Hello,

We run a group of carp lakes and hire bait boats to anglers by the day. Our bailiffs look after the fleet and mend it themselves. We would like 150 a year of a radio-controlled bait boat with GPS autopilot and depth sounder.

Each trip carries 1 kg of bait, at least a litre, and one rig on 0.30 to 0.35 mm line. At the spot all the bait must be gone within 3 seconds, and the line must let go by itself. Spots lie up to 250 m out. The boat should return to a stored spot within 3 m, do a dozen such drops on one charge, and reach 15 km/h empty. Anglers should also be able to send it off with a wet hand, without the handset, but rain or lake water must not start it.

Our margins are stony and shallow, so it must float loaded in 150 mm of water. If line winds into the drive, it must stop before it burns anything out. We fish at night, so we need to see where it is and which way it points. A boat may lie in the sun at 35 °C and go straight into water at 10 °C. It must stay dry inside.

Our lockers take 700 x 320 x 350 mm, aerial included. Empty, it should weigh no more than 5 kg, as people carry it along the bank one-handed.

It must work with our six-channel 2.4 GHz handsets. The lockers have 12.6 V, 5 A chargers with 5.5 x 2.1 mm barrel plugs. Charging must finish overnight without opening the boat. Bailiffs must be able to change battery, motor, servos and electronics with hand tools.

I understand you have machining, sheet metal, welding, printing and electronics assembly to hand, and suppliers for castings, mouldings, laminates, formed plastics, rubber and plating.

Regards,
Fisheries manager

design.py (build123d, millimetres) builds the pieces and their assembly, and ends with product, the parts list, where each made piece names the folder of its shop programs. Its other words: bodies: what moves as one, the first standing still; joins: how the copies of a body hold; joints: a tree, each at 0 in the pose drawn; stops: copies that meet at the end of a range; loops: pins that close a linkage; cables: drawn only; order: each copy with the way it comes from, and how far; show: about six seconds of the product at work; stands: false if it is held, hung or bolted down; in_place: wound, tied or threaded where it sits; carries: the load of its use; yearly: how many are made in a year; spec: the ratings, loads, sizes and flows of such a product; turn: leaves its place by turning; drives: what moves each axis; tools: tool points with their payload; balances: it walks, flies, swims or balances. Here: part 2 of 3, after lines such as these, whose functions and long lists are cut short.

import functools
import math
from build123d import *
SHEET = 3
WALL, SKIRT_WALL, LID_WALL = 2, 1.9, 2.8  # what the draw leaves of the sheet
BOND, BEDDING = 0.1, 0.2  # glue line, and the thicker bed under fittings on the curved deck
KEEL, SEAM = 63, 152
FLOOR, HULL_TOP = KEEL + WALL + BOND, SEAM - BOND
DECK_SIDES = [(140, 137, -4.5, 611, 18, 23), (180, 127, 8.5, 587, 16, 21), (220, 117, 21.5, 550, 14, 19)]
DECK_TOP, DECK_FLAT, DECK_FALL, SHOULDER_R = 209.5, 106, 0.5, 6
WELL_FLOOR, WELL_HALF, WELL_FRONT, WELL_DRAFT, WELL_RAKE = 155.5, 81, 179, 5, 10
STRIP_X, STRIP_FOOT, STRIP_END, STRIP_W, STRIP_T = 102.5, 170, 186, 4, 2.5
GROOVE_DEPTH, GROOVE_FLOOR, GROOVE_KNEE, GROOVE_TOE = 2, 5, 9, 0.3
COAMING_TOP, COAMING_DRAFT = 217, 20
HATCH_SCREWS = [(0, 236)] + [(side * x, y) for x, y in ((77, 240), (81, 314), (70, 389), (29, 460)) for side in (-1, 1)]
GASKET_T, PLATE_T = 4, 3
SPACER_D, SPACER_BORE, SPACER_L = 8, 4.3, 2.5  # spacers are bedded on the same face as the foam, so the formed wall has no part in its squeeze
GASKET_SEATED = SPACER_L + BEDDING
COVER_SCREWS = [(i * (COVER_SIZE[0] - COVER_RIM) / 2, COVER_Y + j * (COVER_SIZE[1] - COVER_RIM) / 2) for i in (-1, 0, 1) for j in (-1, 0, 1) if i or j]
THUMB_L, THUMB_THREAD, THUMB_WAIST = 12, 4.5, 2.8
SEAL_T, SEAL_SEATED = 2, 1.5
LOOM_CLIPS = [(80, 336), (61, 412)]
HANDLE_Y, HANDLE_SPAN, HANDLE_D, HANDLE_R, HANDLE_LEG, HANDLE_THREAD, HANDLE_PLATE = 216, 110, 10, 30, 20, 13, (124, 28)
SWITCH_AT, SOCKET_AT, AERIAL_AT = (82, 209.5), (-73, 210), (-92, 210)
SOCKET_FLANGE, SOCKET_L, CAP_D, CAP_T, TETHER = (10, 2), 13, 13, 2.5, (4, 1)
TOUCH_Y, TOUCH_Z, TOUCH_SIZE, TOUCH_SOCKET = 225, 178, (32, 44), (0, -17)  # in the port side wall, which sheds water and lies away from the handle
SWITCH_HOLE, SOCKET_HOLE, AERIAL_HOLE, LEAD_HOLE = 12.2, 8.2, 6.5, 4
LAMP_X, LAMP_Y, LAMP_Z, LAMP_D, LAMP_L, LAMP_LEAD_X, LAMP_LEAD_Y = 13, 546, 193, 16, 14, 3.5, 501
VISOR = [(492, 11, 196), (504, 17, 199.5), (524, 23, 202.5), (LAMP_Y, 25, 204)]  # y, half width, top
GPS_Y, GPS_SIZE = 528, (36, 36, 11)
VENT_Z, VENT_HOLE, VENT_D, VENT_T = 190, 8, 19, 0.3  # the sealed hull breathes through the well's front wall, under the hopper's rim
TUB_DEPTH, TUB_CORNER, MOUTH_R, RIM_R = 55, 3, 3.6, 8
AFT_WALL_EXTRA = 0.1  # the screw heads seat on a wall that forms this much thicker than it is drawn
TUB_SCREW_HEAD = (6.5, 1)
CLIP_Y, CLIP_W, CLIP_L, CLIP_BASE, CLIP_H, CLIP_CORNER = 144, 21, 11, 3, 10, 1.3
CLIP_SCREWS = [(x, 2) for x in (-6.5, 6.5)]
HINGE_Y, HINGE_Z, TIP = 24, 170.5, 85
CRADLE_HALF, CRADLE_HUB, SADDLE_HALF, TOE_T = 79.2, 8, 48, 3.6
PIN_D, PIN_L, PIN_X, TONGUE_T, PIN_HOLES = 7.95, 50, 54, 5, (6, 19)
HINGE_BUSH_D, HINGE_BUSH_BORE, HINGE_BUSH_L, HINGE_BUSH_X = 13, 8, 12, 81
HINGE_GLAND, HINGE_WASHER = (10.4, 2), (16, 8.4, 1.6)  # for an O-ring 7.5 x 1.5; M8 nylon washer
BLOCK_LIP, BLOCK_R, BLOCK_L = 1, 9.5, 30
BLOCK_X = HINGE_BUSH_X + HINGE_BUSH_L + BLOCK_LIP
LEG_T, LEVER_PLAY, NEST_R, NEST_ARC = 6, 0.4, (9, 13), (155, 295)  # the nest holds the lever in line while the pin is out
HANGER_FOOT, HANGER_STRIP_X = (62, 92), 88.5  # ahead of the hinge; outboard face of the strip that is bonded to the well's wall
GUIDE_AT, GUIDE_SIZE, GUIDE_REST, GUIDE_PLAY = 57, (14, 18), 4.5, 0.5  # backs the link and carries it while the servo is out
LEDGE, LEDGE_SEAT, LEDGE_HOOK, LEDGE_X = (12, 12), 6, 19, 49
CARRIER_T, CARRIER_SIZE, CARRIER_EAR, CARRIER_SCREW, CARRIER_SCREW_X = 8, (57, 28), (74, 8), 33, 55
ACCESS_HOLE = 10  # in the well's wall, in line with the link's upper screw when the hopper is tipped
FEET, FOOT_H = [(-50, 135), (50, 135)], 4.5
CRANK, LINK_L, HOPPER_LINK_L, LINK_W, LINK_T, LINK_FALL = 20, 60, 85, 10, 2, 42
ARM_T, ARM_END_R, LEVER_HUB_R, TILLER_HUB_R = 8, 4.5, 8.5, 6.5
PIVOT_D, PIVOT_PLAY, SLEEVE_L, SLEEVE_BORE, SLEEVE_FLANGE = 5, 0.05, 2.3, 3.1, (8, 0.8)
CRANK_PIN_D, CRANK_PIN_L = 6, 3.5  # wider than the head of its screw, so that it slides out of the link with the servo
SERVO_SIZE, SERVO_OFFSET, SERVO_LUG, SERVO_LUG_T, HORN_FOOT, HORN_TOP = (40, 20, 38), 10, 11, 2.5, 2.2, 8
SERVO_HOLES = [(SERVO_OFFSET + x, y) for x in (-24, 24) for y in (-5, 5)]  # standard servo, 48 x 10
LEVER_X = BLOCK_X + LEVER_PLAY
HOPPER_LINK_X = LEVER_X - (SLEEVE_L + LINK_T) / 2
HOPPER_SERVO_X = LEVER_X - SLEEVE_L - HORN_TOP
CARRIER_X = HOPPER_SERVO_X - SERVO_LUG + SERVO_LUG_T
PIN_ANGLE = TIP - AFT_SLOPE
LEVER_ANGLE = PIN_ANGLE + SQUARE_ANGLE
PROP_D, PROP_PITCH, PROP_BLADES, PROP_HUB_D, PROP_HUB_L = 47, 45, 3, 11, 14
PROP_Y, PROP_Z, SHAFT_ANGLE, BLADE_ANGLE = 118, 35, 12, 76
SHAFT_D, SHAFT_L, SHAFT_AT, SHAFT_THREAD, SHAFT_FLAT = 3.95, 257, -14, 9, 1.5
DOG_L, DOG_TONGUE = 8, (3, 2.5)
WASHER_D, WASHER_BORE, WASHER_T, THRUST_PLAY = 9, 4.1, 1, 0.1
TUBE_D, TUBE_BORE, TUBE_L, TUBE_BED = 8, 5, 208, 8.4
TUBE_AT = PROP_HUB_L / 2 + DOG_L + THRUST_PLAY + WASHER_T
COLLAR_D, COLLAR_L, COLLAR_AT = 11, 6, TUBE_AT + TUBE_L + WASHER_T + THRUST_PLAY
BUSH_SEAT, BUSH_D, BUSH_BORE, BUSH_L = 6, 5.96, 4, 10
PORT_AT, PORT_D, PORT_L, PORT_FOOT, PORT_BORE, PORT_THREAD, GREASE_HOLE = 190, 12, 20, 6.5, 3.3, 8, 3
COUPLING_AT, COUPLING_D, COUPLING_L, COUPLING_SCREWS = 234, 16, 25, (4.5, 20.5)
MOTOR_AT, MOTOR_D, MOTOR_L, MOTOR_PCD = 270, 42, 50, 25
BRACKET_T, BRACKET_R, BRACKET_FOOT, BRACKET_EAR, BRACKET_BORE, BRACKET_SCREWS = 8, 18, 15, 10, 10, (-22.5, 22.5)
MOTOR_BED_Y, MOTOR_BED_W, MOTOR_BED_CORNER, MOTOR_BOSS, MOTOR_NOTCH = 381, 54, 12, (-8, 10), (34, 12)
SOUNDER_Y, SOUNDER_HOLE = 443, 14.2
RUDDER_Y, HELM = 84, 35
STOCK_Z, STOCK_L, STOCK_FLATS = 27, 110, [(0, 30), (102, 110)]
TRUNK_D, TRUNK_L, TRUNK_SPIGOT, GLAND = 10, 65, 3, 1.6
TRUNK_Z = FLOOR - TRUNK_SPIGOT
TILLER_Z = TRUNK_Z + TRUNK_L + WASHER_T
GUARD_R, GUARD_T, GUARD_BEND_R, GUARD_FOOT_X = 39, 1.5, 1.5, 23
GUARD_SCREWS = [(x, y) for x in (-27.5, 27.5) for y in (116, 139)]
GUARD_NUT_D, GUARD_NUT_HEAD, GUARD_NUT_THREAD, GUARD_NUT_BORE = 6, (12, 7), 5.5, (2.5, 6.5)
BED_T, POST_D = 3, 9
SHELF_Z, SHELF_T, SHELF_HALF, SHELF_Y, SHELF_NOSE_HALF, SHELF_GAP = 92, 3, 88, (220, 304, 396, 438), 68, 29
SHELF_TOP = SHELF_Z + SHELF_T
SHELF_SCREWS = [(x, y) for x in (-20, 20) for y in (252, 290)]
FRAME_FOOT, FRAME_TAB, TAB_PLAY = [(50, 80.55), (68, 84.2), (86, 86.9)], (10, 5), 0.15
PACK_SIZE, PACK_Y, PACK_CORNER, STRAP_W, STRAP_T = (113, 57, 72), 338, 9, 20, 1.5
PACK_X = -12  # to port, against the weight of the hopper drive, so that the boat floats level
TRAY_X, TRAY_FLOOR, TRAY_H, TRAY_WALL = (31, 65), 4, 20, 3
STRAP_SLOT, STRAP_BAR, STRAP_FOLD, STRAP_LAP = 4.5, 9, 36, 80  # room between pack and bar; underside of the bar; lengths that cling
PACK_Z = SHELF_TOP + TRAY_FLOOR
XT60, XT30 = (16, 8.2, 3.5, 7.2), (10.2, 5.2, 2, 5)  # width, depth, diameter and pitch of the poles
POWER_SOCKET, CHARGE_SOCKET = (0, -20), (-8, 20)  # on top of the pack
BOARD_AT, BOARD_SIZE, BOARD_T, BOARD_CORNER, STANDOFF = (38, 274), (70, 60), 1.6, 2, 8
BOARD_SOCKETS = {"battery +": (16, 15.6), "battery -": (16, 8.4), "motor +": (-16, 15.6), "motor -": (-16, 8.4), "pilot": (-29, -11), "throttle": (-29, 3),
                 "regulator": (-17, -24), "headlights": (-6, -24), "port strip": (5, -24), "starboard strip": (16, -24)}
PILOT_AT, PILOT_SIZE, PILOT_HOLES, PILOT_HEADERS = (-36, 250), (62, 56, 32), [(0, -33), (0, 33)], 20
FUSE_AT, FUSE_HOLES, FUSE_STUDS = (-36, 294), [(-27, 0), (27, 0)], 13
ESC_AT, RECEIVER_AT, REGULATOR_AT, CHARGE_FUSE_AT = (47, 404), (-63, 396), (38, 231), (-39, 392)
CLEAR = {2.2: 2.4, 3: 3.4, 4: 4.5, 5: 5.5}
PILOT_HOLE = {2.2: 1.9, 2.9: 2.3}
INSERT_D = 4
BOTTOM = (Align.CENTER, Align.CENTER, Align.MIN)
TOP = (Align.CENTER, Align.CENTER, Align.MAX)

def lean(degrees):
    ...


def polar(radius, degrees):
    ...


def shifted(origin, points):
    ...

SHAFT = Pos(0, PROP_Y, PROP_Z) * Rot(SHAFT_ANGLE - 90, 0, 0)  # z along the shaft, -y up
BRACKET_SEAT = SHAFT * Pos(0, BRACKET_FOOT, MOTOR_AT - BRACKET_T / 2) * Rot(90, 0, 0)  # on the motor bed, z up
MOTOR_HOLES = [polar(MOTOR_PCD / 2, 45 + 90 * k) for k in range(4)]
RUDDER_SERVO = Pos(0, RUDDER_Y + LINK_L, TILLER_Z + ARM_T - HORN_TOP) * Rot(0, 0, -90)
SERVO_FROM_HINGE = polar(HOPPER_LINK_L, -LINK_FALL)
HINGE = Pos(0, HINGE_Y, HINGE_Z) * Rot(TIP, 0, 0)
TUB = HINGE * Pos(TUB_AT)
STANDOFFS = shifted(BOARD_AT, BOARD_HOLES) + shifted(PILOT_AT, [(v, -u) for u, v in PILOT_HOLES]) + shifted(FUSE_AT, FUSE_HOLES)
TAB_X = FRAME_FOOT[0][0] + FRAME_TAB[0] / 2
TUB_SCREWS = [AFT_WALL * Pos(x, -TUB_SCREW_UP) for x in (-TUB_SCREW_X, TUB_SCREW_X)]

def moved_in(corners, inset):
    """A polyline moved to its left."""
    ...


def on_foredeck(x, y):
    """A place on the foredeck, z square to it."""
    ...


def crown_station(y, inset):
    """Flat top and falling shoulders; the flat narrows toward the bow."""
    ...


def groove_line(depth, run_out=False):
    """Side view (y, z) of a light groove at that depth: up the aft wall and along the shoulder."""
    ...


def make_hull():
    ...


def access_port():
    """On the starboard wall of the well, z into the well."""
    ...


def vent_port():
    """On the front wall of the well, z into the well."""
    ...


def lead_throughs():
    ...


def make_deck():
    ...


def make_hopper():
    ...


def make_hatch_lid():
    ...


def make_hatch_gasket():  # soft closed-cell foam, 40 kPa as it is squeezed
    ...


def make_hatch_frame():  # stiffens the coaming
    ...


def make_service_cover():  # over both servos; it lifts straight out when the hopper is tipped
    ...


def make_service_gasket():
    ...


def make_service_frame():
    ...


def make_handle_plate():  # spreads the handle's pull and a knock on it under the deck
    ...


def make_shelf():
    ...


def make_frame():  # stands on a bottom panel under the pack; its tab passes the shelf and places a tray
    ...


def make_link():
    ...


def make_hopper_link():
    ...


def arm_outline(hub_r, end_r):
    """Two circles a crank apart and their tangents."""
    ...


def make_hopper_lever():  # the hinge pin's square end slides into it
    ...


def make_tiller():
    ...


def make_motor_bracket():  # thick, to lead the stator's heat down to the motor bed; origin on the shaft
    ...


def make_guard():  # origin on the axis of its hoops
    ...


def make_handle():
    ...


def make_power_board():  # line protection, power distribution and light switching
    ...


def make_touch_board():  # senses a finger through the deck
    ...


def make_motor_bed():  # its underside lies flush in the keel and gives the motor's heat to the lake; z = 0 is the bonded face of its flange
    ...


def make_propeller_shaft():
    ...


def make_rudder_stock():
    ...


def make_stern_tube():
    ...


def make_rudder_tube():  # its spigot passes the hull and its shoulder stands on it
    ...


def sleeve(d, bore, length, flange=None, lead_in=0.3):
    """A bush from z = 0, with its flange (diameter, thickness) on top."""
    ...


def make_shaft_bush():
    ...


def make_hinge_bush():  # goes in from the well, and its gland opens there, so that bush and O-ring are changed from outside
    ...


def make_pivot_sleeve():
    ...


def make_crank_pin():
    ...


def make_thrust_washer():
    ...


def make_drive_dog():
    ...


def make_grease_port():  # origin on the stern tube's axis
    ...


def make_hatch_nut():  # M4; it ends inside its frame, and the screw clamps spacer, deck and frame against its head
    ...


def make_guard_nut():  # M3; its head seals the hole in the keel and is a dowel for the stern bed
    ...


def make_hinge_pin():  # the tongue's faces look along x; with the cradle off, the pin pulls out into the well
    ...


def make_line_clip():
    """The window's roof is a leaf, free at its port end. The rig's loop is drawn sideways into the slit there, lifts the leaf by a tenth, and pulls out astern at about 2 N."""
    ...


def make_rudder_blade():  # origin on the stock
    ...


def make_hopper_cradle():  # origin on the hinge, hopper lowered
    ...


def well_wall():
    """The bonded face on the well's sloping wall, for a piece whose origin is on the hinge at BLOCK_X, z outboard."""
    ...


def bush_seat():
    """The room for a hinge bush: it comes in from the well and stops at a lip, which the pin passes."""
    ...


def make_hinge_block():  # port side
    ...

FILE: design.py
def make_servo_hanger():  # starboard hinge block; its leg lies outboard of lever and link, and two ledges reach in under the service opening
    room, (x, y), (width, height), (near, far) = bush_seat(), SERVO_FROM_HINGE, LEDGE, HANGER_FOOT
    middle, seat, half = x + SERVO_OFFSET, y - CARRIER_SIZE[1] / 2, CARRIER_EAR[0] / 2 + 3
    foot, wall = seat - LEDGE_SEAT, HINGE_BUSH_X - BLOCK_X
    leg, stop, hook = ARM_T + 2 * LEVER_PLAY, CARRIER_X + CARRIER_T + BOND - BLOCK_X, CARRIER_X - BLOCK_X
    link, rest = HOPPER_LINK_X - BLOCK_X, CRANK * math.sin(math.radians(LEVER_ANGLE - TIP + LINK_FALL)) - LINK_W / 2 - GUIDE_PLAY
    with BuildPart() as hanger:
        with BuildSketch(Plane.XY.offset(HANGER_STRIP_X - BLOCK_X)), Locations((near / 2, 0)):
            SlotCenterToCenter(near, 2 * BLOCK_R)
        extrude(amount=HINGE_BUSH_X - HANGER_STRIP_X)
        Cylinder(BLOCK_R, -wall, align=TOP)
        with BuildSketch(Plane.XY.offset(leg)), Locations(((near + far) / 2, 0)):
            RectangleRounded(far - near, 2 * BLOCK_R, 3)
        extrude(amount=wall - leg)
        split(bisect_by=well_wall())
        with BuildSketch(Plane.XY.offset(leg)):  # nest for the lever's hub
            Circle(NEST_R[1])
            Circle(NEST_R[0], mode=Mode.SUBTRACT)
            Polygon((0, 0), *[polar(3 * NEST_R[1], a) for a in (NEST_ARC[0], sum(NEST_ARC) / 2, NEST_ARC[1])], align=None, mode=Mode.INTERSECT)
        extrude(amount=HANGER_STRIP_X - BLOCK_X - leg)
        with BuildSketch(Plane.XY.offset(leg)):
            Polygon((-BLOCK_R, 0), (middle - half, foot + height), (middle - half, foot), (middle + half, foot), (middle + half, foot + LEDGE_HOOK),
                    (far, BLOCK_R), (0, BLOCK_R), align=None)
            Circle(NEST_R[1])
            with Locations((x + SERVO_OFFSET, y + CRANK)):
                Circle(CRANK, mode=Mode.SUBTRACT)
        extrude(amount=LEG_T)
        with Locations(Rot(0, 0, -LINK_FALL) * Pos(GUIDE_AT, rest - GUIDE_REST, leg)):  # keeps the link on the crank pin
            Box(*GUIDE_SIZE, leg - link - LINK_T - GUIDE_PLAY, align=(Align.CENTER, Align.MIN, Align.MAX))
            Box(GUIDE_SIZE[0], GUIDE_REST, leg - link + 1, align=(Align.CENTER, Align.MIN, Align.MAX))
        with Locations((middle, foot, leg)):
            Box(2 * half, LEDGE_SEAT, leg - hook, align=(Align.CENTER, Align.MIN, Align.MAX))
            with GridLocations(2 * half - width, 0, 2, 1):
                Box(width, height, leg + BLOCK_X - LEDGE_X, align=(Align.CENTER, Align.MIN, Align.MAX))
                Box(width, LEDGE_HOOK, leg - hook, align=(Align.CENTER, Align.MIN, Align.MAX))
        with Locations((middle, seat, stop)):  # the carrier slides between two fences, under two hooks and against a stop
            Box(CARRIER_EAR[0] + 0.4, CARRIER_EAR[1] + 0.2, BLOCK_X - LEDGE_X, align=(Align.CENTER, Align.MIN, Align.MAX), mode=Mode.SUBTRACT)
            Box(CARRIER_SIZE[0] + 0.8, LEDGE_HOOK, BLOCK_X - LEDGE_X, align=(Align.CENTER, Align.MIN, Align.MAX), mode=Mode.SUBTRACT)
        with Locations(*[Plane((middle + side * CARRIER_SCREW, seat, CARRIER_SCREW_X - BLOCK_X), z_dir=(0, 1, 0)) for side in (-1, 1)]):
            Hole(INSERT_D / 2, LEDGE_SEAT)
        add(room, mode=Mode.SUBTRACT)
    return hanger.part


def make_servo_carrier():  # comes out through the service opening with the hopper servo, its horn and the crank pin; origin on the servo's axis
    (span, height), seat = CARRIER_EAR, -CARRIER_SIZE[1] / 2
    ear = (span - CARRIER_SIZE[0]) / 2
    with BuildPart() as carrier:
        with BuildSketch():
            with Locations((SERVO_OFFSET, seat)):
                RectangleRounded(*CARRIER_SIZE, 2, align=(Align.CENTER, Align.MIN))
                Rectangle(span, height, align=(Align.CENTER, Align.MIN))
            with Locations((SERVO_OFFSET, 0)):
                Rectangle(SERVO_SIZE[0] + 0.8, SERVO_SIZE[1] + 0.8, mode=Mode.SUBTRACT)
            with Locations(*SERVO_HOLES):
                Circle(PILOT_HOLE[2.9] / 2, mode=Mode.SUBTRACT)
        extrude(amount=CARRIER_T)
        chamfer(carrier.faces().sort_by(Axis.Z)[-1].outer_wire().edges(), 0.6)
        with Locations((SERVO_OFFSET, seat)), GridLocations(span - ear, 0, 2, 1):
            Box(ear, height, CARRIER_X - LEDGE_X, align=(Align.CENTER, Align.MIN, Align.MAX))
        with Locations(*[Plane((SERVO_OFFSET + side * CARRIER_SCREW, 0, CARRIER_SCREW_X - CARRIER_X), z_dir=(0, 1, 0)) for side in (-1, 1)]):
            Hole(CLEAR[3] / 2)
    return carrier.part


def make_stern_bed():  # drops over the rudder tube and the guard's nuts, steadies them and carries the rudder servo
    lugs = RUDDER_SERVO.position.Z - SERVO_LUG - FLOOR
    centre = RUDDER_SERVO.position.Y - SERVO_OFFSET
    with BuildPart() as bed:
        with BuildSketch(), Locations((0, 120)):
            RectangleRounded(62, 96, 8)
        extrude(amount=BED_T)
        with Locations(*GUARD_SCREWS):
            Cylinder(GUARD_NUT_HEAD[0] / 2 + 2, GUARD_NUT_HEAD[1], align=BOTTOM)
        chamfer(bed.edges().group_by(Axis.Z)[0], 0.6)
        with Locations((0, RUDDER_Y)):
            Cone(10, 7.5, 48, align=BOTTOM)
        with Locations((0, (RUDDER_Y + centre - 24) / 2)):
            Box(3, centre - 24 - RUDDER_Y, 40, align=BOTTOM)
        with Locations((0, centre)):
            Box(SERVO_SIZE[1], 57, lugs, align=BOTTOM)
        with Locations((0, centre, 18)):
            Box(2 * SERVO_SIZE[1], SERVO_SIZE[0] + 0.8, lugs, align=BOTTOM, mode=Mode.SUBTRACT)
        with Locations((0, centre + 24, 26)):  # slot for the servo's lead
            Box(4, 12, lugs, align=BOTTOM, mode=Mode.SUBTRACT)
        for d, places in ((TRUNK_D, [(0, RUDDER_Y)]), (GUARD_NUT_HEAD[0], GUARD_SCREWS)):
            with Locations(*[Plane((x, y, 0), z_dir=(0, 0, -1)) for x, y in places]):
                CounterSinkHole(d / 2 + BEDDING, d / 2 + BEDDING + 0.4, counter_sink_angle=90)
        with Locations(*[(y, RUDDER_SERVO.position.Y - x, lugs) for x, y in SERVO_HOLES]):
            Hole(PILOT_HOLE[2.9] / 2, 9)
    return bed.part


def make_keel_bed():  # butts on the motor bed, holds the stern tube in line with the motor and carries the shelf
    shaft, port = Pos(0, 0, -FLOOR) * SHAFT, TUBE_AT + PORT_AT
    with BuildPart() as bed:
        with Locations(shaft * Pos(0, -7, port)):
            Box(18, 22, 106, align=(Align.CENTER, Align.MIN, Align.MAX))
        split(bisect_by=Plane.XY)
        with BuildSketch():
            with Locations((0, 287)):
                RectangleRounded(62, 152, 2)
            with Locations((0, MOTOR_BED_Y)):
                RectangleRounded(MOTOR_BED_W + 2 * BOND, MOTOR_BED_W + 2 * BOND, MOTOR_BED_CORNER + BOND, mode=Mode.SUBTRACT)
        extrude(amount=BED_T)
        with Locations(*SHELF_SCREWS):
            Cone(POST_D / 2 + 2, POST_D / 2, SHELF_Z - FLOOR, align=BOTTOM)
        with Locations(shaft * Pos(0, 0, port)):
            Hole(TUBE_BED / 2, 120)
            Cone(TUBE_BED / 2, TUBE_BED / 2 + 2, PORT_D / 2 + 2, align=TOP, mode=Mode.SUBTRACT)  # leads the tube in
        with Locations(shaft * Pos(0, PORT_FOOT + 0.5, port) * Rot(90, 0, 0)):  # the grease port stops in this seat, which sets the tube's place and turn
            Cylinder(PORT_D / 2 + BOND, PORT_L, align=BOTTOM, mode=Mode.SUBTRACT)
        with Locations(*[(x, y, SHELF_Z - FLOOR) for x, y in SHELF_SCREWS]):
            Hole(PILOT_HOLE[2.9] / 2, 9)
    return bed.part


def make_skeg():  # slides up the stern tube until it meets the keel, steadies the tube and covers its potted slot; z = 0 is the face on the keel
    shaft = Pos(0, 0, BOND - KEEL) * SHAFT
    aft, fore = 24, 172
    start, end = ((shaft * Pos(0, 0, s)).position for s in (aft + 2, 135))
    with BuildPart() as skeg:
        with Locations(shaft * Pos(0, 0, aft)):
            Cylinder(TUBE_D / 2 + 2, fore - aft, align=BOTTOM)
        with BuildSketch(Plane.YZ):
            Polygon((start.Y, start.Z), (end.Y, 0), (start.Y + 8, 0), align=None)
        extrude(amount=3.5, both=True)
        split(bisect_by=Plane.XY, keep=Keep.BOTTOM)
        with BuildSketch(), Locations((0, 220)):
            SlotOverall(146, 20, rotation=90)
        extrude(amount=-1.6)
        with Locations(shaft):
            Cylinder(TUBE_BED / 2, TUBE_L, align=BOTTOM, mode=Mode.SUBTRACT)
    return skeg.part


def make_battery_tray():  # a cup for one end of the pack, with a bar for the strap; origin under the pack's centre
    (inner, outer), (length, width, _) = TRAY_X, PACK_SIZE
    with BuildPart() as tray:
        with BuildSketch(), Locations(((inner + outer) / 2, 0)):
            RectangleRounded(outer - inner, width + 1 + 2 * TRAY_WALL, 1)
        extrude(amount=TRAY_H)
        with BuildSketch(Plane.XY.offset(TRAY_FLOOR)):
            RectangleRounded(length + 1, width + 1, 3)
        extrude(amount=TRAY_H, mode=Mode.SUBTRACT)
        with BuildSketch(Plane.XY.offset(TRAY_H - 1)):  # leads the pack in
            RectangleRounded(length + 1, width + 1, 3)
        extrude(amount=1, taper=-35, mode=Mode.SUBTRACT)
        with Locations((0, 0, TRAY_FLOOR)):  # the strap goes down inside the bar and out under it, on the bench
            Box(length + 2 * STRAP_SLOT, STRAP_W + 2, TRAY_H, align=BOTTOM, mode=Mode.SUBTRACT)
            Box(2 * outer, STRAP_W + 2, STRAP_BAR - TRAY_FLOOR, align=BOTTOM, mode=Mode.SUBTRACT)
        chamfer(tray.edges().filter_by(Axis.Y).filter_by(lambda e: abs(e.center().Z - STRAP_BAR) < 0.01 and abs(e.center().Y) < 1), 0.8)
        with Locations((TAB_X + PACK_X, 0), (TAB_X - PACK_X, 0)):  # a pocket for the port frame's tab, and a notch for the starboard one's
            Box(FRAME_TAB[0] + 2 * TAB_PLAY, SHELF_T + 2 * TAB_PLAY, FRAME_TAB[1] - SHELF_T + 0.4, align=BOTTOM, mode=Mode.SUBTRACT)
    return tray.part


def make_lamp_visor():  # houses both headlights on the foredeck
    foredeck = [crown_station(y, -BEDDING) for y in range(480, 561, 20)]
    with BuildPart() as visor:
        for y, half, top in VISOR:
            with BuildSketch(Plane.XZ.offset(-y)), Locations((0, top)):
                RectangleRounded(2 * half, 45, half * 0.44, align=(Align.CENTER, Align.MAX))
        loft()
        loft(foredeck, mode=Mode.SUBTRACT)
        with Locations(*[Plane((x, LAMP_Y, LAMP_Z), z_dir=(0, 1, 0)) for x in (-LAMP_X, LAMP_X)]):
            Hole(LAMP_D / 2 + BOND, LAMP_L)
        with BuildSketch(Plane.XY.offset(LAMP_Z + 2)):  # way for the leads
            half = [(1, LAMP_LEAD_Y - 6), (LAMP_LEAD_X + 3, LAMP_LEAD_Y - 1), (LAMP_X + 4, LAMP_Y - LAMP_L + 1)]
            Polygon(*half, *[(-x, y) for x, y in half[::-1]], align=None)
        extrude(amount=-20, mode=Mode.SUBTRACT)
    return visor.part


# ---------------------------------------------------------------- Bought units

def make_motor_stator():  # 4250 outrunner, mounting face at z = 0
    with BuildPart() as stator:
        Cylinder(MOTOR_D / 2, 11, align=BOTTOM)
        chamfer(stator.edges().sort_by(Axis.Z)[0], 3)
        Cylinder(17.2, MOTOR_L - 7, align=BOTTOM)
        with Locations((0, -MOTOR_D / 2 + 1, 7)):  # outlet of the three phases
            Box(15, 6, 6)
        Hole(2.55)
        with Locations(*MOTOR_HOLES):
            Cylinder(1.5, 6, align=BOTTOM, mode=Mode.SUBTRACT)
    return stator.part


def make_motor_rotor():
    with BuildPart() as rotor:
        with Locations((0, 0, 11.5)):
            Cylinder(MOTOR_D / 2, MOTOR_L - 11.5, align=BOTTOM)
            chamfer(rotor.edges().sort_by(Axis.Z)[-1], 2.5)
            Cylinder(17.6, MOTOR_L - 18.2, align=BOTTOM, mode=Mode.SUBTRACT)
        with Locations((0, 0, MOTOR_L)), PolarLocations(12, 6):
            Hole(3.2, 8)
        with Locations((0, 0, MOTOR_L)):
            Cylinder(2.5, MOTOR_L + 22, align=TOP)
        with Locations((0, -2, -22)):
            Box(5, 2, 12, align=(Align.CENTER, Align.MAX, Align.MIN), mode=Mode.SUBTRACT)
    return rotor.part


def make_coupling():  # bores 4 and 5
    with BuildPart() as coupling:
        Cylinder(COUPLING_D / 2, COUPLING_L, align=BOTTOM)
        chamfer(coupling.edges().filter_by(GeomType.CIRCLE), 0.5)
        with BuildSketch(Plane.XY.offset(9), Plane.XY.offset(15)):
            Circle(COUPLING_D)
            Circle(COUPLING_D / 2 - 1.5, mode=Mode.SUBTRACT)
        extrude(amount=1, mode=Mode.SUBTRACT)
        Cylinder(2, 10, align=BOTTOM, mode=Mode.SUBTRACT)
        with Locations((0, 0, COUPLING_L)):
            Hole(2.5, 11)
        with Locations(*[Plane.XZ.shift_origin((0, 0, z)) for z in COUPLING_SCREWS]):
            Cylinder(1.5, COUPLING_D, align=BOTTOM, mode=Mode.SUBTRACT)
    return coupling.part


def make_shaft_collar():
    with BuildPart() as collar:
        Cylinder(COLLAR_D / 2, COLLAR_L, align=BOTTOM)
        chamfer(collar.edges().filter_by(GeomType.CIRCLE), 0.3)
        Hole(BUSH_BORE / 2)
        with Locations(Plane.XZ.shift_origin((0, 0, COLLAR_L / 2))):
            Cylinder(1.5, COLLAR_D, align=BOTTOM, mode=Mode.SUBTRACT)
    return collar.part


def make_propeller():
    with BuildPart() as blade:
        for r, chord, thickness in ((3.5, 9, 2.4), (8, 14, 2), (13, 19, 1.6), (18, 18, 1.3), (21.5, 12, 1), (PROP_D / 2 - 0.1, 4, 0.7)):
            pitch_angle = math.degrees(math.atan2(PROP_PITCH, 2 * math.pi * r))
            with BuildSketch(Plane.YZ.offset(r)):
                Ellipse(chord / 2, thickness / 2, rotation=pitch_angle)
        loft()
    with BuildPart() as propeller:
        Cylinder(PROP_HUB_D / 2, PROP_HUB_L)
        with Locations(*[Rot(0, 0, BLADE_ANGLE + k * 360 / PROP_BLADES) for k in range(PROP_BLADES)]):
            add(blade.part)
        Hole(BUSH_BORE / 2)
        with Locations((0, 0, PROP_HUB_L / 2)):
            Box(PROP_HUB_D + 0.2, DOG_TONGUE[0] + 0.1, DOG_TONGUE[1] + 0.2, align=TOP, mode=Mode.SUBTRACT)
    return propeller.part


def spline_outline():
    """Servo spline, 25 teeth, 5.9 across."""
    with BuildSketch() as outline:
        Polygon(*[polar(2.95 if k % 2 else 2.65, k * 7.2) for k in range(50)], align=None)
    return outline.sketch


def make_servo_case():  # origin where the output leaves the case; the lugs have their eyelets in
    length, width, height = SERVO_SIZE
    with BuildPart() as case:
        with BuildSketch(), Locations((SERVO_OFFSET, 0)):
            RectangleRounded(length, width, 1.5)
        extrude(amount=-height)
        with BuildSketch(Plane.XY.offset(-SERVO_LUG)):
            with Locations((SERVO_OFFSET, 0)):
                RectangleRounded(54.5, width - 1, 2)
            with Locations(*SERVO_HOLES):
                Circle(1.6, mode=Mode.SUBTRACT)
        extrude(amount=SERVO_LUG_T)
        Cylinder(6.5, 1.5, align=BOTTOM)
        with Locations((0, 0, 1.5)):
            Hole(3, 12)
    return case.part


def make_servo_output():
    teeth = spline_outline()
    with BuildPart() as output:
        with Locations((0, 0, 2)):
            Cylinder(2.97, 12.4, align=TOP)
        with BuildSketch(Plane.XY.offset(2)):
            add(teeth)
        extrude(amount=4)
        with Locations((0, 0, 6)):
            Hole(1.5, 7)
    return output.part


def make_servo_horn():
    teeth, outline = spline_outline(), arm_outline(5.5, 3.5)
    with BuildPart() as horn:
        with BuildSketch(Plane.XY.offset(HORN_TOP)):
            add(outline)
        extrude(amount=-4)
        with Locations((0, 0, HORN_TOP)):
            Cylinder(5.5, HORN_TOP - HORN_FOOT, align=TOP)
        extrude(teeth, amount=6, mode=Mode.SUBTRACT)
        Hole(1.6)
        with Locations((CRANK, 0)):
            Hole(1.5)
    return horn.part


def make_marker_strip():
    line = groove_line(GROOVE_DEPTH - BEDDING)
    with BuildPart() as strip:
        with BuildLine(Plane.YZ) as path:
            FilletPolyline(line, radius=GROOVE_KNEE + BEDDING)
        with BuildSketch(Plane(path.line @ 0, x_dir=(1, 0, 0), z_dir=path.line % 0)) as section:
            Rectangle(STRIP_W, STRIP_T, align=(Align.CENTER, Align.MAX))
            fillet(section.vertices().group_by(Axis.Y)[0], 1.2)
        sweep(path=path.line)
    return strip.part


def make_headlight():  # lens toward +z
    with BuildPart() as lamp:
        Cylinder(LAMP_D / 2, LAMP_L + 3, align=BOTTOM)
        fillet(lamp.edges().sort_by(Axis.Z)[-1], 2.9)
    return lamp.part


def cased(size, corner, blocks=(), lugs=()):
    """A small case standing on z = 0, with its sockets as blocks (place, size) and screw lugs."""
    with BuildPart() as unit:
        with BuildSketch():
            RectangleRounded(*size[:2], corner)
        extrude(amount=size[2])
        chamfer(unit.edges().group_by(Axis.Z)[-1], 0.8)
        for place, block in blocks:
            with Locations(place):
                Box(*block)
        if lugs:
            with BuildSketch():
                SlotArc(Edge.make_line(*lugs), 10)
                with Locations(*lugs):
                    Circle(CLEAR[3] / 2, mode=Mode.SUBTRACT)
            extrude(amount=2)
    return unit.part


def make_autopilot():
    top = PILOT_SIZE[2]
    case = cased(PILOT_SIZE, 2, [((x, 0, top), (8, 42, 8)) for x in (-PILOT_HEADERS, PILOT_HEADERS)], PILOT_HOLES)
    with BuildPart() as pilot:
        add(case)
        with Locations((0, 0, top)):
            Cylinder(7.5, 2, align=BOTTOM)  # transducer socket
            Cylinder(6, 9, align=BOTTOM)
            with GridLocations(54, 48, 2, 2):
                Cylinder(2, 1, align=BOTTOM)
    return pilot.part


def make_motor_controller():
    return cased((34, 58, 12), 3, [((x, 0, 15), (1.5, 40, 8)) for x in range(-12, 13, 4)])


def make_receiver():
    return cased((26, 40, 13), 2, [((0, -14, 15), (20, 8, 6))])


def make_regulator():
    return cased((44, 18, 11), 2)


def make_gps():
    return cased(GPS_SIZE, 8)


def make_fuse_holder():
    return cased((42, 20, 15), 3, [((x, 0, 17), (12, 12, 6)) for x in (-FUSE_STUDS, FUSE_STUDS)], FUSE_HOLES)


def make_charge_fuse():
    return cased((26, 12, 22), 3)


def make_loom_clip():  # hangs from z = 0, the leads pass along y
    with BuildPart() as clip:
        Box(14, 14, 1.5, align=TOP)
        with BuildSketch(Plane.XZ), Locations((0, -7.5)):
            RectangleRounded(13.4, 14.4, 2.5)
            RectangleRounded(11, 12, 1.3, mode=Mode.SUBTRACT)
        extrude(amount=3, both=True)
    return clip.part


def make_battery_pack():  # eighteen cells upright, under their protection board
    with BuildPart() as pack:
        Box(*PACK_SIZE, align=BOTTOM)
        fillet(pack.edges().filter_by(Axis.Z), PACK_CORNER)
        for (x, y), (width, depth, pole_d, pitch) in ((POWER_SOCKET, XT60), (CHARGE_SOCKET, XT30)):
            with Locations((x, y, PACK_SIZE[2])):
                Box(width, depth, 8, align=BOTTOM)
            with Locations((x, y, PACK_SIZE[2] + 1)):
                Box(width - 1.4, depth - 1.4, 7, align=BOTTOM, mode=Mode.SUBTRACT)
                with GridLocations(pitch, 0, 2, 1):
                    Cylinder(pole_d / 2 + 0.02, 6, align=BOTTOM)
    return pack.part


def xt_plug(width, depth, pole_d, pitch):
    with BuildPart() as plug:
        Box(width, depth, 8, align=BOTTOM)
        chamfer(plug.edges().filter_by(Axis.Z).group_by(Axis.X)[-1], 0.3 * depth)
        Box(width - 1.6, depth - 1.6, 7, align=TOP)
        with Locations((0, 0, -7)), GridLocations(pitch, 0, 2, 1):
            Cylinder(pole_d / 2, 6.5, align=BOTTOM, mode=Mode.SUBTRACT)
    return plug.part


def make_battery_plug():
    return xt_plug(*XT60)


def make_charge_plug():
    return xt_plug(*XT30)


def make_strap():  # in two halves: each is folded round the bar of a tray and stays there, and they cling to each other on top; origin under the pack
    (length, _, height), bar = PACK_SIZE, STRAP_BAR - TRAY_FLOOR
    end, near, far, top = length / 2, length / 2 + STRAP_SLOT, TRAY_X[1], TRAY_H - TRAY_FLOOR
    fold = Vector(near, top) + Vector(end + STRAP_T - near, height - top).normalized() * STRAP_FOLD
    eye = [(fold.X, fold.Y), (far, top), (far, bar), (near, bar), (near, top)]
    outside = [(p.X, p.Y) for p in moved_in([*eye, (end + STRAP_T, height)], STRAP_T)[:-1]]
    with BuildPart() as strap:
        with BuildSketch(Plane.XZ):
            Polygon(*outside[::-1], (end + STRAP_T, fold.Y + STRAP_T), (end + STRAP_T, height + STRAP_T), (0, height + STRAP_T), (0, height), (end, height), align=None)
            Polygon(*eye[::-1], align=None, mode=Mode.SUBTRACT)
            mirror(about=Plane.YZ)
            with Locations((0, height + STRAP_T)):
                Rectangle(STRAP_LAP, STRAP_T, align=(Align.CENTER, Align.MIN))
        extrude(amount=STRAP_W / 2, both=True)
    return strap.part


def hexagon(across, height, bore):
    with BuildPart() as nut:
        with BuildSketch():
            RegularPolygon(across / 2, 6, major_radius=False)
            Circle(bore / 2, mode=Mode.SUBTRACT)
        extrude(amount=height)
    return nut.part


def stepped(*steps):
    """A round piece from (diameter, z from, z to)."""
    with BuildPart() as piece:
        for d, start, end in steps:
            with Locations((0, 0, start)):
                Cylinder(d / 2, end - start, align=BOTTOM)
    return piece.part


def make_transducer():  # z = 0 under its rubber washer
    return stepped((28, -6, 0), (14, 0, 18))


def make_grommet():  # z = 0 on the underside of the deck
    body = stepped((6.4, -1.2, 0), (LEAD_HOLE + 0.2, 0, WALL))
    with BuildPart() as grommet:
        add(body)
        Hole(1.3)
    return grommet.part


def make_main_switch():  # z = 0 on the underside of the deck
    bush = stepped((12, 0, 11))
    with BuildPart() as switch:
        Box(18, 30, 22, align=TOP)
        add(bush)
        with Locations((0, 0, -22)), GridLocations(0, 20, 1, 2):
            Box(8, 2, 7, align=TOP)
        with Locations(Pos(0, 0, 9) * Rot(-9, 0, 0)):
            Cone(2, 2.8, 18, align=BOTTOM)
        fillet(switch.edges().sort_by(Axis.Z)[-1], 2)
    return switch.part


def make_charge_socket():
    body = stepped((6.5, -SOCKET_L, -8), (8, -8, 0), (SOCKET_FLANGE[0], 0, SOCKET_FLANGE[1]))
    with BuildPart() as socket:
        add(body)
        with BuildSketch(Plane.XY.offset(SOCKET_FLANGE[1])):  # for a barrel plug 5.5 x 2.1
            Circle(2.8)
            Circle(1, mode=Mode.SUBTRACT)
        extrude(amount=-9, mode=Mode.SUBTRACT)
    return socket.part


def make_socket_cap():  # its ring seals the socket to the deck and tethers the stopper; z = 0 on the deck
    (width, thickness), low = TETHER, SEAL_SEATED + SOCKET_FLANGE[1]
    top = low + CAP_T
    with BuildPart() as cap:
        with BuildSketch(Plane.YZ), Locations((CAP_D / 2, top / 2)):
            SlotOverall(CAP_D - 2, top)
            SlotOverall(CAP_D - 2 - 2 * thickness, top - 2 * thickness, mode=Mode.SUBTRACT)
            with Locations((-1, 0)):
                Rectangle(CAP_D, top, align=(Align.MIN, Align.CENTER), mode=Mode.INTERSECT)
        extrude(amount=width / 2, both=True)
        with BuildSketch():
            Circle(CAP_D / 2)
            Circle(4, mode=Mode.SUBTRACT)
        extrude(amount=SEAL_T)
        with BuildSketch(Plane.XY.offset(low)):
            Circle(CAP_D / 2)
            with Locations((0, -CAP_D / 2)):  # for a fingernail
                SlotOverall(1.5 * width, width)
        extrude(amount=CAP_T)
        with BuildSketch(Plane.XY.offset(low)):
            Circle(3.1)
            Circle(1.2, mode=Mode.SUBTRACT)
        extrude(amount=-4)
    return cap.part


def make_access_plug():  # z = 0 on the wet face of the wall
    body = stepped((ACCESS_HOLE + 3, 0, 1.5), (ACCESS_HOLE + 0.2, -WALL, 0))
    with BuildPart() as plug:
        add(body)
        with Locations((0, 0, -WALL)):
            Cone(ACCESS_HOLE / 2 - 0.5, ACCESS_HOLE / 2 + 0.6, 1.5, align=TOP)
        Cylinder(ACCESS_HOLE / 2 - 2, 2 * WALL, align=TOP, mode=Mode.SUBTRACT)
    return plug.part


def make_vent():  # passes air and no water; z = 0 is its adhesive face
    return stepped((VENT_D, 0, VENT_T))


def make_aerial():  # z = 0 on its seal
    foot = stepped((6.35, -9, 0), (11, 0, 3), (9.5, 3, 24))
    with BuildPart() as aerial:
        add(foot)
        with Locations((0, 0, 24)):
            Cone(4.5, 3, 78, align=BOTTOM)
        fillet(aerial.edges().sort_by(Axis.Z)[-1], 2.5)
    return aerial.part


# ---------------------------------------------------------------- Standard parts

def screw(d, length, head_d, head_h, crown, key=None, point=0.12):
    """Origin under the head. crown: how much the head's top edge is rounded; key: hexagon socket, else a cross recess."""
    with BuildPart() as part:
        Cylinder(d / 2, length, align=TOP)
        chamfer(part.edges().sort_by(Axis.Z)[0], point * d)
        Cylinder(head_d / 2, head_h, align=BOTTOM)
        fillet(part.edges().sort_by(Axis.Z)[-1], crown)
        with BuildSketch(Plane.XY.offset(head_h)):
            if key:
                RegularPolygon(key / 2, 6, major_radius=False)
            else:
                Rectangle(d, d / 5)
                Rectangle(d / 5, d)
        extrude(amount=-0.6 * head_h, mode=Mode.SUBTRACT)
    return part.part


def button_screw(d, length):  # ISO 7380
    return screw(d, length, 1.9 * d, 0.55 * d, 0.46 * d, key={3: 2, 4: 2.5, 5: 3}[d])


def cap_screw(d, length):  # ISO 4762
    return screw(d, length, {3: 5.5, 4: 7}[d], d, 0.1 * d, key={3: 2.5, 4: 3}[d])


def make_hopper_screw():  # M3 x 8; its low dome lets a lead slide over it
    head_d, head_h = TUB_SCREW_HEAD
    with BuildPart() as part:
        with BuildSketch(Plane.XZ):
            with BuildLine():
                Polyline((0, head_h), (0, -8), (1.15, -8), (1.5, -7.65), (1.5, 0), (head_d / 2, 0))
                TangentArc((0, head_h), (head_d / 2, 0), tangent=(1, 0))
            make_face()
        revolve()
        with BuildSketch(Plane.XY.offset(head_h)):
            RegularPolygon(1, 6, major_radius=False)
        extrude(amount=-1.5, mode=Mode.SUBTRACT)
    return part.part

def tapping_screw(d, length):
    return screw(d, length, 1.9 * d, 0.83 * d, 0.35 * d, point=0.38)


def set_screw(d, length):  # ISO 4026
    with BuildPart() as part:
        Cylinder(d / 2, length, align=TOP)
        chamfer(part.edges().sort_by(Axis.Z)[0], 0.12 * d)
        with BuildSketch():
            RegularPolygon(d / 4, 6, major_radius=False)
        extrude(amount=-0.39 * d, mode=Mode.SUBTRACT)
    return part.part


def make_thumb_screw():  # M4, head as DIN 464, with the waist of a captive screw
    body = stepped((4, -THUMB_L, THUMB_THREAD - THUMB_L), (THUMB_WAIST, THUMB_THREAD - THUMB_L, 0), (8, 0, 6), (16, 6, 9.5))
    with BuildPart() as part:
        add(body)
        with Locations((0, 0, 6)), PolarLocations(8.2, 20):
            Cylinder(0.7, 3.5, align=BOTTOM, mode=Mode.SUBTRACT)
    return part.part


def make_lock_nut():  # ISO 10511 M4
    body = hexagon(7, 3.2, 4)
    with BuildPart() as nut:
        add(body)
        with Locations((0, 0, 3.2)):
            Cone(3.3, 2.8, 1.8, align=BOTTOM)
        Hole(2)
    return nut.part


def make_insert():  # M3 x 4, heat-set
    with BuildPart() as insert:
        Cylinder(INSERT_D / 2, 4, align=TOP)
        Hole(1.5)
    return insert.part


def o_ring(bore, cord):
    with BuildPart() as ring:
        Torus((bore + cord) / 2, cord / 2)
    return ring.part


def make_foot():
    with BuildPart() as foot:
        Cone(4.2, 5, FOOT_H, align=TOP)
    return foot.part


# ---------------------------------------------------------------- Places

FLIP = Rot(180, 0, 0)
STARBOARD = Plane((0, HINGE_Y, HINGE_Z), x_dir=(0, 1, 0), z_dir=(1, 0, 0)).location  # on the hinge, z outboard
PORT = Plane((0, HINGE_Y, HINGE_Z), x_dir=(0, -1, 0), z_dir=(-1, 0, 0)).location
PINS = [STARBOARD * Rot(0, 0, PIN_ANGLE), PORT * Rot(0, 0, -PIN_ANGLE)]
DRIVE = STARBOARD * Pos(*SERVO_FROM_HINGE)  # on the hopper servo's axis
LEVER = STARBOARD * Pos(0, 0, LEVER_X) * Rot(0, 0, LEVER_ANGLE)
HOPPER_SERVO = DRIVE * Pos(0, 0, HOPPER_SERVO_X)
CARRIER_SEATS = [DRIVE * Pos(SERVO_OFFSET + side * CARRIER_SCREW, -CARRIER_SIZE[1] / 2, CARRIER_SCREW_X) * Rot(-90, 0, 0) for side in (-1, 1)]
TILLER = Pos(0, RUDDER_Y, TILLER_Z) * Rot(0, 0, 180)
HORNS = [RUDDER_SERVO * Rot(0, 0, -90), HOPPER_SERVO * Rot(0, 0, LEVER_ANGLE)]
PIVOTS = [TILLER * Pos(CRANK, 0, ARM_T), HORNS[0] * Pos(CRANK, 0, HORN_TOP), LEVER * Pos(CRANK, 0) * FLIP]
CRANK_PIN = HORNS[1] * Pos(CRANK, 0, HORN_TOP)
LINKS = [PIVOTS[0] * Pos(0, 0, (SLEEVE_L - LINK_T) / 2) * Rot(0, 0, -90), STARBOARD * Pos(*polar(CRANK, LEVER_ANGLE), HOPPER_LINK_X) * Rot(0, 0, -LINK_FALL)]
BUSH_MOUTHS = [side * Pos(0, 0, HINGE_BUSH_X) for side in (STARBOARD, PORT)]
CLIP = TUB * Pos(0, CLIP_Y, TUB_DEPTH)
TRUNK_TOP = TRUNK_Z + TRUNK_L
DECK_UNDER = DECK_TOP - WALL
LID_Z = COAMING_TOP + GASKET_SEATED
COVER_Z = WELL_FLOOR + GASKET_SEATED
HATCH_FRAME_Z, SERVICE_FRAME_Z = (top - WALL - BOND - PLATE_T for top in (COAMING_TOP, WELL_FLOOR))
BOARD_Z = SHELF_TOP + STANDOFF
LOOM_ANGLE = math.degrees(math.atan2(LOOM_CLIPS[0][0] - LOOM_CLIPS[1][0], LOOM_CLIPS[1][1] - LOOM_CLIPS[0][1]))
LOOMS = {side: [Pos(side * x, y, HATCH_FRAME_Z) * Rot(0, 0, side * LOOM_ANGLE) for x, y in LOOM_CLIPS] for side in (1, -1)}
GROMMETS = [place * Pos(0, 0, -WALL) for place in lead_throughs()]
POWER_PLUG, CHARGE_PLUG = (Pos(PACK_X + x, PACK_Y + y, PACK_Z + PACK_SIZE[2] + 8) for x, y in (POWER_SOCKET, CHARGE_SOCKET))
PILOT, FUSE = Pos(*PILOT_AT, BOARD_Z) * Rot(0, 0, -90), Pos(*FUSE_AT, BOARD_Z)
CHARGE_FUSE = Pos(*CHARGE_FUSE_AT, SHELF_TOP) * Rot(0, 0, 90)
SOCKET = Pos(*SOCKET_AT, DECK_TOP + SEAL_SEATED)
GPS = on_foredeck(0, GPS_Y) * Pos(0, 0, -WALL - BEDDING - GPS_SIZE[2])
SIDE_LEAN = (DECK_SIDES[0][1] - DECK_SIDES[1][1]) / (DECK_SIDES[1][0] - DECK_SIDES[0][0])
TOUCH = Pos((TOUCH_Z - DECK_SIDES[0][0]) * SIDE_LEAN - DECK_SIDES[0][1], TOUCH_Y, TOUCH_Z) * Rot(0, 90 + math.degrees(math.atan(SIDE_LEAN)), 0) * Pos(0, 0, WALL + BOND) * Rot(0, 0, 180)
VENT = vent_port() * FLIP * Pos(0, 0, WALL)
SOUNDER_Z = KEEL - 1.6  # squeezes its 2 mm washer


def along(distance):
    return SHAFT * Pos(0, 0, distance)


def above(distance, height):
    return along(distance) * Rot(90, 0, 0) * Pos(0, 0, height)


def point(place, *local):
    return list((place * Pos(*local)).position)


def way(place, *local):
    return list((place * Pos(*local)).position - place.position)


if __name__ == "__main__":
    bush, washer, hinge_bush, hinge_pin = make_shaft_bush(), make_thrust_washer(), make_hinge_bush(), make_hinge_pin()
    frame, tray, guard_nut, hopper_screw = make_frame(), make_battery_tray(), make_guard_nut(), make_hopper_screw()
    case, output, horn, pivot_sleeve = make_servo_case(), make_servo_output(), make_servo_horn(), make_pivot_sleeve()
    strip, headlight, foot, insert, thumb_screw = make_marker_strip(), make_headlight(), make_foot(), make_insert(), make_thumb_screw()
    m3x6, m3x8, m4x12, m5x16 = button_screw(3, 6), button_screw(3, 8), button_screw(4, 12), button_screw(5, 16)
    cap_m3x10, cap_m3x12, cap_m4x16, tapping, small_tapping = cap_screw(3, 10), cap_screw(3, 12), cap_screw(4, 16), tapping_screw(2.9, 9.5), tapping_screw(2.2, 6.5)
    standoff, m5_washer, hinge_washer = hexagon(5.5, STANDOFF, 3), sleeve(10, 5.3, 1, lead_in=0), sleeve(*HINGE_WASHER, lead_in=0)
    grub_m3x4, grub_m3x6, spacer = set_screw(3, 4), set_screw(3, 6), sleeve(SPACER_D, SPACER_BORE, SPACER_L, lead_in=0)
    pin_seal, hatch_nut, grommet, loom_clip = o_ring(7.5, 1.5), make_hatch_nut(), make_grommet(), make_loom_clip()
    sides = (1, -1)

    assembly = Compound(children=[
        make_hull(),  # Hull-1
        make_deck(),  # Deck-1
        *[Pos(side * STRIP_X, 0) * strip for side in sides],  # Marker strip
        Pos(0, 0, FLOOR) * make_stern_bed(),  # Stern bed-1
        Pos(0, 0, FLOOR) * make_keel_bed(),  # Keel bed-1
        Pos(0, MOTOR_BED_Y, FLOOR) * make_motor_bed(),  # Motor bed-1
        Pos(0, 0, KEEL - BOND) * make_skeg(),  # Skeg-1
        *[Plane((0, PACK_Y, 0), x_dir=(side, 0, 0), z_dir=(0, -side, 0)).location * frame for side in sides],  # Frame

        along(TUBE_AT) * make_stern_tube(),  # Stern tube-1
        along(TUBE_AT + BUSH_L) * FLIP * bush,  # Shaft bush-1
        along(TUBE_AT + TUBE_L - BUSH_L) * bush,  # Shaft bush-2
        above(TUBE_AT + PORT_AT, 0) * make_grease_port(),  # Grease port-1
        above(TUBE_AT + PORT_AT, PORT_L - PORT_FOOT) * sleeve(9, 4.3, 0.8, lead_in=0),  # Grease plug washer-1
        above(TUBE_AT + PORT_AT, PORT_L - PORT_FOOT + 0.8) * cap_screw(4, 6),  # Grease plug-1
        along(SHAFT_AT) * make_propeller_shaft(),  # Propeller shaft-1
        SHAFT * make_propeller(),  # Propeller-1
        along(-PROP_HUB_L / 2) * FLIP * make_lock_nut(),  # Propeller nut-1
        along(PROP_HUB_L / 2) * make_drive_dog(),  # Drive dog-1
        above(PROP_HUB_L / 2 + DOG_L / 2, SHAFT_FLAT + 4) * grub_m3x4,  # Dog set screw-1
        along(TUBE_AT - WASHER_T) * washer,  # Thrust washer-1
        along(TUBE_AT + TUBE_L) * washer,  # Thrust washer-2
        along(COLLAR_AT) * make_shaft_collar(),  # Shaft collar-1
        above(COLLAR_AT + COLLAR_L / 2, SHAFT_FLAT + 4) * grub_m3x4,  # Collar set screw-1
        along(COUPLING_AT) * make_coupling(),  # Coupling-1
        *[above(COUPLING_AT + z, flat + 6) * grub_m3x6 for z, flat in zip(COUPLING_SCREWS, (SHAFT_FLAT, 2))],  # Coupling set screw
        along(MOTOR_AT) * make_motor_stator(),  # Motor stator-1
        along(MOTOR_AT) * make_motor_rotor(),  # Motor rotor-1
        along(MOTOR_AT - BRACKET_T) * make_motor_bracket(),  # Motor bracket-1
        *[along(MOTOR_AT - BRACKET_T) * Pos(x, y) * FLIP * cap_m3x12 for x, y in MOTOR_HOLES],  # Motor screw
        *[BRACKET_SEAT * Pos(x, 0, BRACKET_EAR) * cap_m4x16 for x in BRACKET_SCREWS],  # Bracket screw

        Pos(0, RUDDER_Y, TRUNK_Z) * make_rudder_tube(),  # Rudder tube-1
        Pos(0, RUDDER_Y, TRUNK_Z + BUSH_L) * FLIP * bush,  # Shaft bush-3
        Pos(0, RUDDER_Y, TRUNK_TOP - GLAND - BUSH_L) * bush,  # Shaft bush-4
        Pos(0, RUDDER_Y, TRUNK_TOP - GLAND / 2) * o_ring(3.8, 1.25),  # Rudder seal-1
        Pos(0, RUDDER_Y, TRUNK_TOP) * washer,  # Thrust washer-3
        Pos(0, RUDDER_Y, STOCK_Z) * Rot(0, 0, 90) * make_rudder_stock(),  # Rudder stock-1
        Pos(0, RUDDER_Y) * make_rudder_blade(),  # Rudder blade-1
        TILLER * make_tiller(),  # Tiller-1
        TILLER * Pos(-SHAFT_FLAT - 5, 0, ARM_T / 2) * Rot(0, -90, 0) * set_screw(3, 5),  # Tiller set screw-1
        RUDDER_SERVO * case,  # Rudder servo-1
        HORNS[0] * output,  # Rudder servo output-1
        Pos(0, 0, GUARD_R) * make_guard(),  # Guard-1
        *[Pos(x, y, KEEL - GUARD_T) * FLIP * m3x6 for x, y in GUARD_SCREWS],  # Guard screw
        *[Pos(x, y, FLOOR) * FLIP * guard_nut for x, y in GUARD_SCREWS],  # Guard nut

        TUB * make_hopper(),  # Hopper-1
        CLIP * make_line_clip(),  # Line clip-1
        *[CLIP * Pos(x, y, -WALL) * FLIP * small_tapping for x, y in CLIP_SCREWS],  # Clip screw
        HINGE * make_hopper_cradle(),  # Hopper cradle-1
        *[TUB * place * Pos(0, 0, AFT_WALL_EXTRA) * hopper_screw for place in TUB_SCREWS],  # Hopper screw
        *[TUB * place * Pos(0, 0, -WALL) * insert for place in TUB_SCREWS],  # Cradle insert
        *[pin * Pos(0, 0, PIN_X) * hinge_pin for pin in PINS],  # Hinge pin
        *[mouth * Pos(0, 0, HINGE_GLAND[1] / 2) * pin_seal for mouth in BUSH_MOUTHS],  # Hinge seal
        *[mouth * FLIP * hinge_washer for mouth in BUSH_MOUTHS],  # Hinge washer
        *[PINS[0] * Pos(CRADLE_HUB - 1, 0, side * (PIN_X + at)) * Rot(0, 90, 0) * cap_m3x10 for side in sides for at in PIN_HOLES],  # Cradle screw
        *[mouth * hinge_bush for mouth in BUSH_MOUTHS],  # Hinge bush
        STARBOARD * Pos(0, 0, BLOCK_X) * make_servo_hanger(),  # Servo hanger-1
        PORT * Pos(0, 0, BLOCK_X) * make_hinge_block(),  # Hinge block-1
        LEVER * make_hopper_lever(),  # Hopper lever-1
        access_port() * make_access_plug(),  # Access plug-1
        DRIVE * Pos(0, 0, CARRIER_X) * make_servo_carrier(),  # Servo carrier-1
        *[seat * insert for seat in CARRIER_SEATS],  # Carrier insert
        *[seat * Pos(0, 0, CARRIER_EAR[1]) * cap_m3x12 for seat in CARRIER_SEATS],  # Carrier screw
        HOPPER_SERVO * case,  # Hopper servo-1
        HORNS[1] * output,  # Hopper servo output-1

        Pos(0, 0, SERVICE_FRAME_Z) * make_service_frame(),  # Service frame-1
        Pos(0, 0, WELL_FLOOR) * make_service_gasket(),  # Service gasket-1
        Pos(0, 0, COVER_Z) * make_service_cover(),  # Service cover-1
        *[Pos(x, y, SERVICE_FRAME_Z) * hatch_nut for x, y in COVER_SCREWS],  # Hatch nut
        *[Pos(x, y, WELL_FLOOR + BEDDING) * spacer for x, y in COVER_SCREWS],  # Gasket spacer
        *[Pos(x, y, COVER_Z + SHEET) * m4x12 for x, y in COVER_SCREWS],  # Cover screw
        *[Pos(x, y, COVER_Z + SHEET) * FLIP * foot for x, y in FEET],  # Hopper rest

        *[RUDDER_SERVO * Pos(x, y, SERVO_LUG_T - SERVO_LUG) * tapping for x, y in SERVO_HOLES],  # Servo screw
        *[HOPPER_SERVO * Pos(x, y, -SERVO_LUG) * FLIP * tapping for x, y in SERVO_HOLES],  # Servo screw
        *[place * horn for place in HORNS],  # Servo horn
        *[place * Pos(0, 0, HORN_TOP) * m3x6 for place in HORNS],  # Horn screw
        LINKS[0] * make_link(),  # Link-1
        LINKS[1] * make_hopper_link(),  # Hopper link-1
        *[place * pivot_sleeve for place in PIVOTS],  # Pivot sleeve
        *[place * Pos(0, 0, SLEEVE_L + SLEEVE_FLANGE[1]) * m3x8 for place in PIVOTS],  # Pivot screw
        CRANK_PIN * Pos(0, 0, CRANK_PIN_L) * FLIP * make_crank_pin(),  # Crank pin-1
        CRANK_PIN * Pos(0, 0, CRANK_PIN_L) * m3x8,  # Pivot screw-4

        Pos(0, 0, SHELF_Z) * make_shelf(),  # Shelf-1
        *[Pos(x, y, SHELF_TOP) * tapping for x, y in SHELF_SCREWS],  # Shelf screw
        *[Pos(PACK_X, PACK_Y, SHELF_TOP) * Rot(0, 0, turn) * tray for turn in (0, 180)],  # Battery tray
        Pos(PACK_X, PACK_Y, PACK_Z) * make_battery_pack(),  # Battery pack-1
        Pos(PACK_X, PACK_Y, PACK_Z) * make_strap(),  # Battery strap-1
        POWER_PLUG * make_battery_plug(),  # Battery plug-1
        CHARGE_PLUG * make_charge_plug(),  # Charge plug-1
        Pos(*BOARD_AT, BOARD_Z) * make_power_board(),  # Power board-1
        *[Pos(x, y, SHELF_TOP) * standoff for x, y in STANDOFFS],  # Standoff
        *[Pos(x, y, SHELF_Z) * FLIP * m3x6 for x, y in STANDOFFS],  # Standoff screw
        *[Pos(x, y, BOARD_Z + BOARD_T) * m3x6 for x, y in STANDOFFS[:4]],  # Board screw
        *[Pos(x, y, BOARD_Z + 2) * m3x6 for x, y in STANDOFFS[4:]],  # Lug screw
        PILOT * make_autopilot(),  # Autopilot-1
        FUSE * make_fuse_holder(),  # Main fuse-1
        CHARGE_FUSE * make_charge_fuse(),  # Charge fuse-1
        Pos(*ESC_AT, SHELF_TOP) * make_motor_controller(),  # Motor controller-1
        Pos(*RECEIVER_AT, SHELF_TOP) * make_receiver(),  # Receiver-1
        Pos(*REGULATOR_AT, SHELF_TOP) * make_regulator(),  # Regulator-1
        Pos(0, SOUNDER_Y, SOUNDER_Z) * make_transducer(),  # Depth transducer-1
        Pos(0, SOUNDER_Y, SOUNDER_Z) * sleeve(26, 14, 2, lead_in=0),  # Transducer seal-1
        Pos(0, SOUNDER_Y, KEEL + WALL) * hexagon(19, 4, 14),  # Transducer nut-1

        Pos(0, 0, HATCH_FRAME_Z) * make_hatch_frame(),  # Hatch frame-1
        *[Pos(x, y, HATCH_FRAME_Z) * hatch_nut for x, y in HATCH_SCREWS],  # Hatch nut
        *[Pos(x, y, COAMING_TOP + BEDDING) * spacer for x, y in HATCH_SCREWS],  # Gasket spacer
        *[place * loom_clip for side in sides for place in LOOMS[side]],  # Loom clip
        *[place * grommet for place in GROMMETS],  # Grommet
        Pos(0, 0, COAMING_TOP) * make_hatch_gasket(),  # Hatch gasket-1
        Pos(0, 0, LID_Z) * make_hatch_lid(),  # Hatch lid-1
        *[Pos(x, y, LID_Z + LID_WALL) * thumb_screw for x, y in HATCH_SCREWS],  # Thumb screw
        Pos(0, HANDLE_Y, DECK_TOP + 1) * make_handle(),  # Handle-1
        *[Pos(side * HANDLE_SPAN / 2, HANDLE_Y, DECK_TOP) * m5_washer for side in sides],  # Handle washer
        Pos(0, HANDLE_Y, DECK_UNDER - PLATE_T) * make_handle_plate(),  # Handle plate-1
        *[Pos(side * HANDLE_SPAN / 2, HANDLE_Y, DECK_UNDER - PLATE_T) * FLIP * m5x16 for side in sides],  # Handle screw
        Pos(*SWITCH_AT, DECK_UNDER) * make_main_switch(),  # Main switch-1
        Pos(*SWITCH_AT, DECK_TOP) * sleeve(16, 12, SEAL_T, lead_in=0),  # Switch seal-1
        Pos(*SWITCH_AT, DECK_TOP + SEAL_SEATED) * hexagon(16, 4, 12),  # Switch nut-1
        SOCKET * make_charge_socket(),  # Charge socket-1
        Pos(*SOCKET_AT, DECK_TOP) * make_socket_cap(),  # Socket cap-1
        Pos(*SOCKET_AT, DECK_UNDER) * FLIP * hexagon(11, 2, 8),  # Socket nut-1
        Pos(*AERIAL_AT, DECK_TOP) * sleeve(11, 6.35, SEAL_T, lead_in=0),  # Aerial seal-1
        Pos(*AERIAL_AT, DECK_TOP + SEAL_SEATED) * make_aerial(),  # Aerial-1
        Pos(*AERIAL_AT, DECK_UNDER) * FLIP * hexagon(8, 2, 6.35),  # Aerial nut-1
        VENT * make_vent(),  # Vent-1
        TOUCH * make_touch_board(),  # Touch board-1
        GPS * make_gps(),  # GPS module-1
        make_lamp_visor(),  # Lamp visor-1
        *[Pos(side * LAMP_X, LAMP_Y - LAMP_L, LAMP_Z) * Rot(-90, 0, 0) * headlight for side in sides],  # Headlight
    ])


# ---------------------------------------------------------------- Product

def copies(name, first, last=None):
    return [f"{name}-{k}" for k in (range(first, last + 1) if last else range(1, first + 1))]


def made(name, material, finish, **more):
    return {name: {"folder": name.lower().replace(" ", "_"), "material": material, "finish": finish, **more}}


def bought(name, sold_as, finish="stainless steel", **more):
    return {name: {"bought": sold_as, "finish": finish, **more}}


def thread(d, pitch, start, end, male=False):
    return {"male": male, "d": d, "pitch": pitch, "from": list(start), "to": list(end)}


def put(names, source=None, travel=30):
    step = {"put": [names] if isinstance(names, str) else names}
    return {**step, "from": source, "travel": travel} if source else step


def group(name, *steps):
    return {"group": name, "steps": list(steps)}


def lead(d, finish, *corners):
    """A lead on the hull that runs straight from corner to corner and bends at four diameters."""
    corners = [Vector(*c) for c in corners]
    runs = [(b - a).normalized() for a, b in zip(corners, corners[1:])]
    through = [(corners[0], runs[0])]
    for corner, before, after in zip(corners[1:], runs, runs[1:]):
        back = 4 * d * lean(before.get_angle(after) / 2)
        through += [(corner - before * back, before), (corner + after * back, after)]
    return {"d": d, "finish": finish, "through": [["hull", list(p), list(v)] for p, v in [*through, (corners[-1], runs[-1])]]}


def cores(d, finishes, *corners):
    """The cores of a flat lead, side by side."""
    chord = Vector(*corners[-1]) - Vector(*corners[0])
    beside = Vector(-chord.Y, chord.X).normalized() * d
    return [lead(d, finish, *(Vector(*c) + beside * (k - (len(finishes) - 1) / 2) for c in corners)) for k, finish in enumerate(finishes)]


def riser(x, y, z, top):
    """The last two corners of a lead that comes straight down from top onto a terminal."""
    return (x, y, top), (x, y, z)


def to_board(socket, top):
    return riser(*shifted(BOARD_AT, [BOARD_SOCKETS[socket]])[0], BOARD_Z + BOARD_T, top)


def to_pilot(side, across, top):
    """Side 1 is the aft header, -1 the fore one, 0 the transducer's socket."""
    return riser(*point(PILOT, side * PILOT_HEADERS, across, PILOT_SIZE[2] + (4 if side else 9)), top)


def to_plug(plug, kind, pole, top):
    return riser(*point(plug, pole * kind[3] / 2, 0, 8), top)


def to_fuse(end, top):
    return riser(*point(FUSE, end * FUSE_STUDS, 0, 20), top)


def to_charge_fuse(x, top):
    return riser(*point(CHARGE_FUSE, x, 0, 22), top)


def to_socket(x, low):
    return riser(*point(SOCKET, x, 0, -SOCKET_L), low)
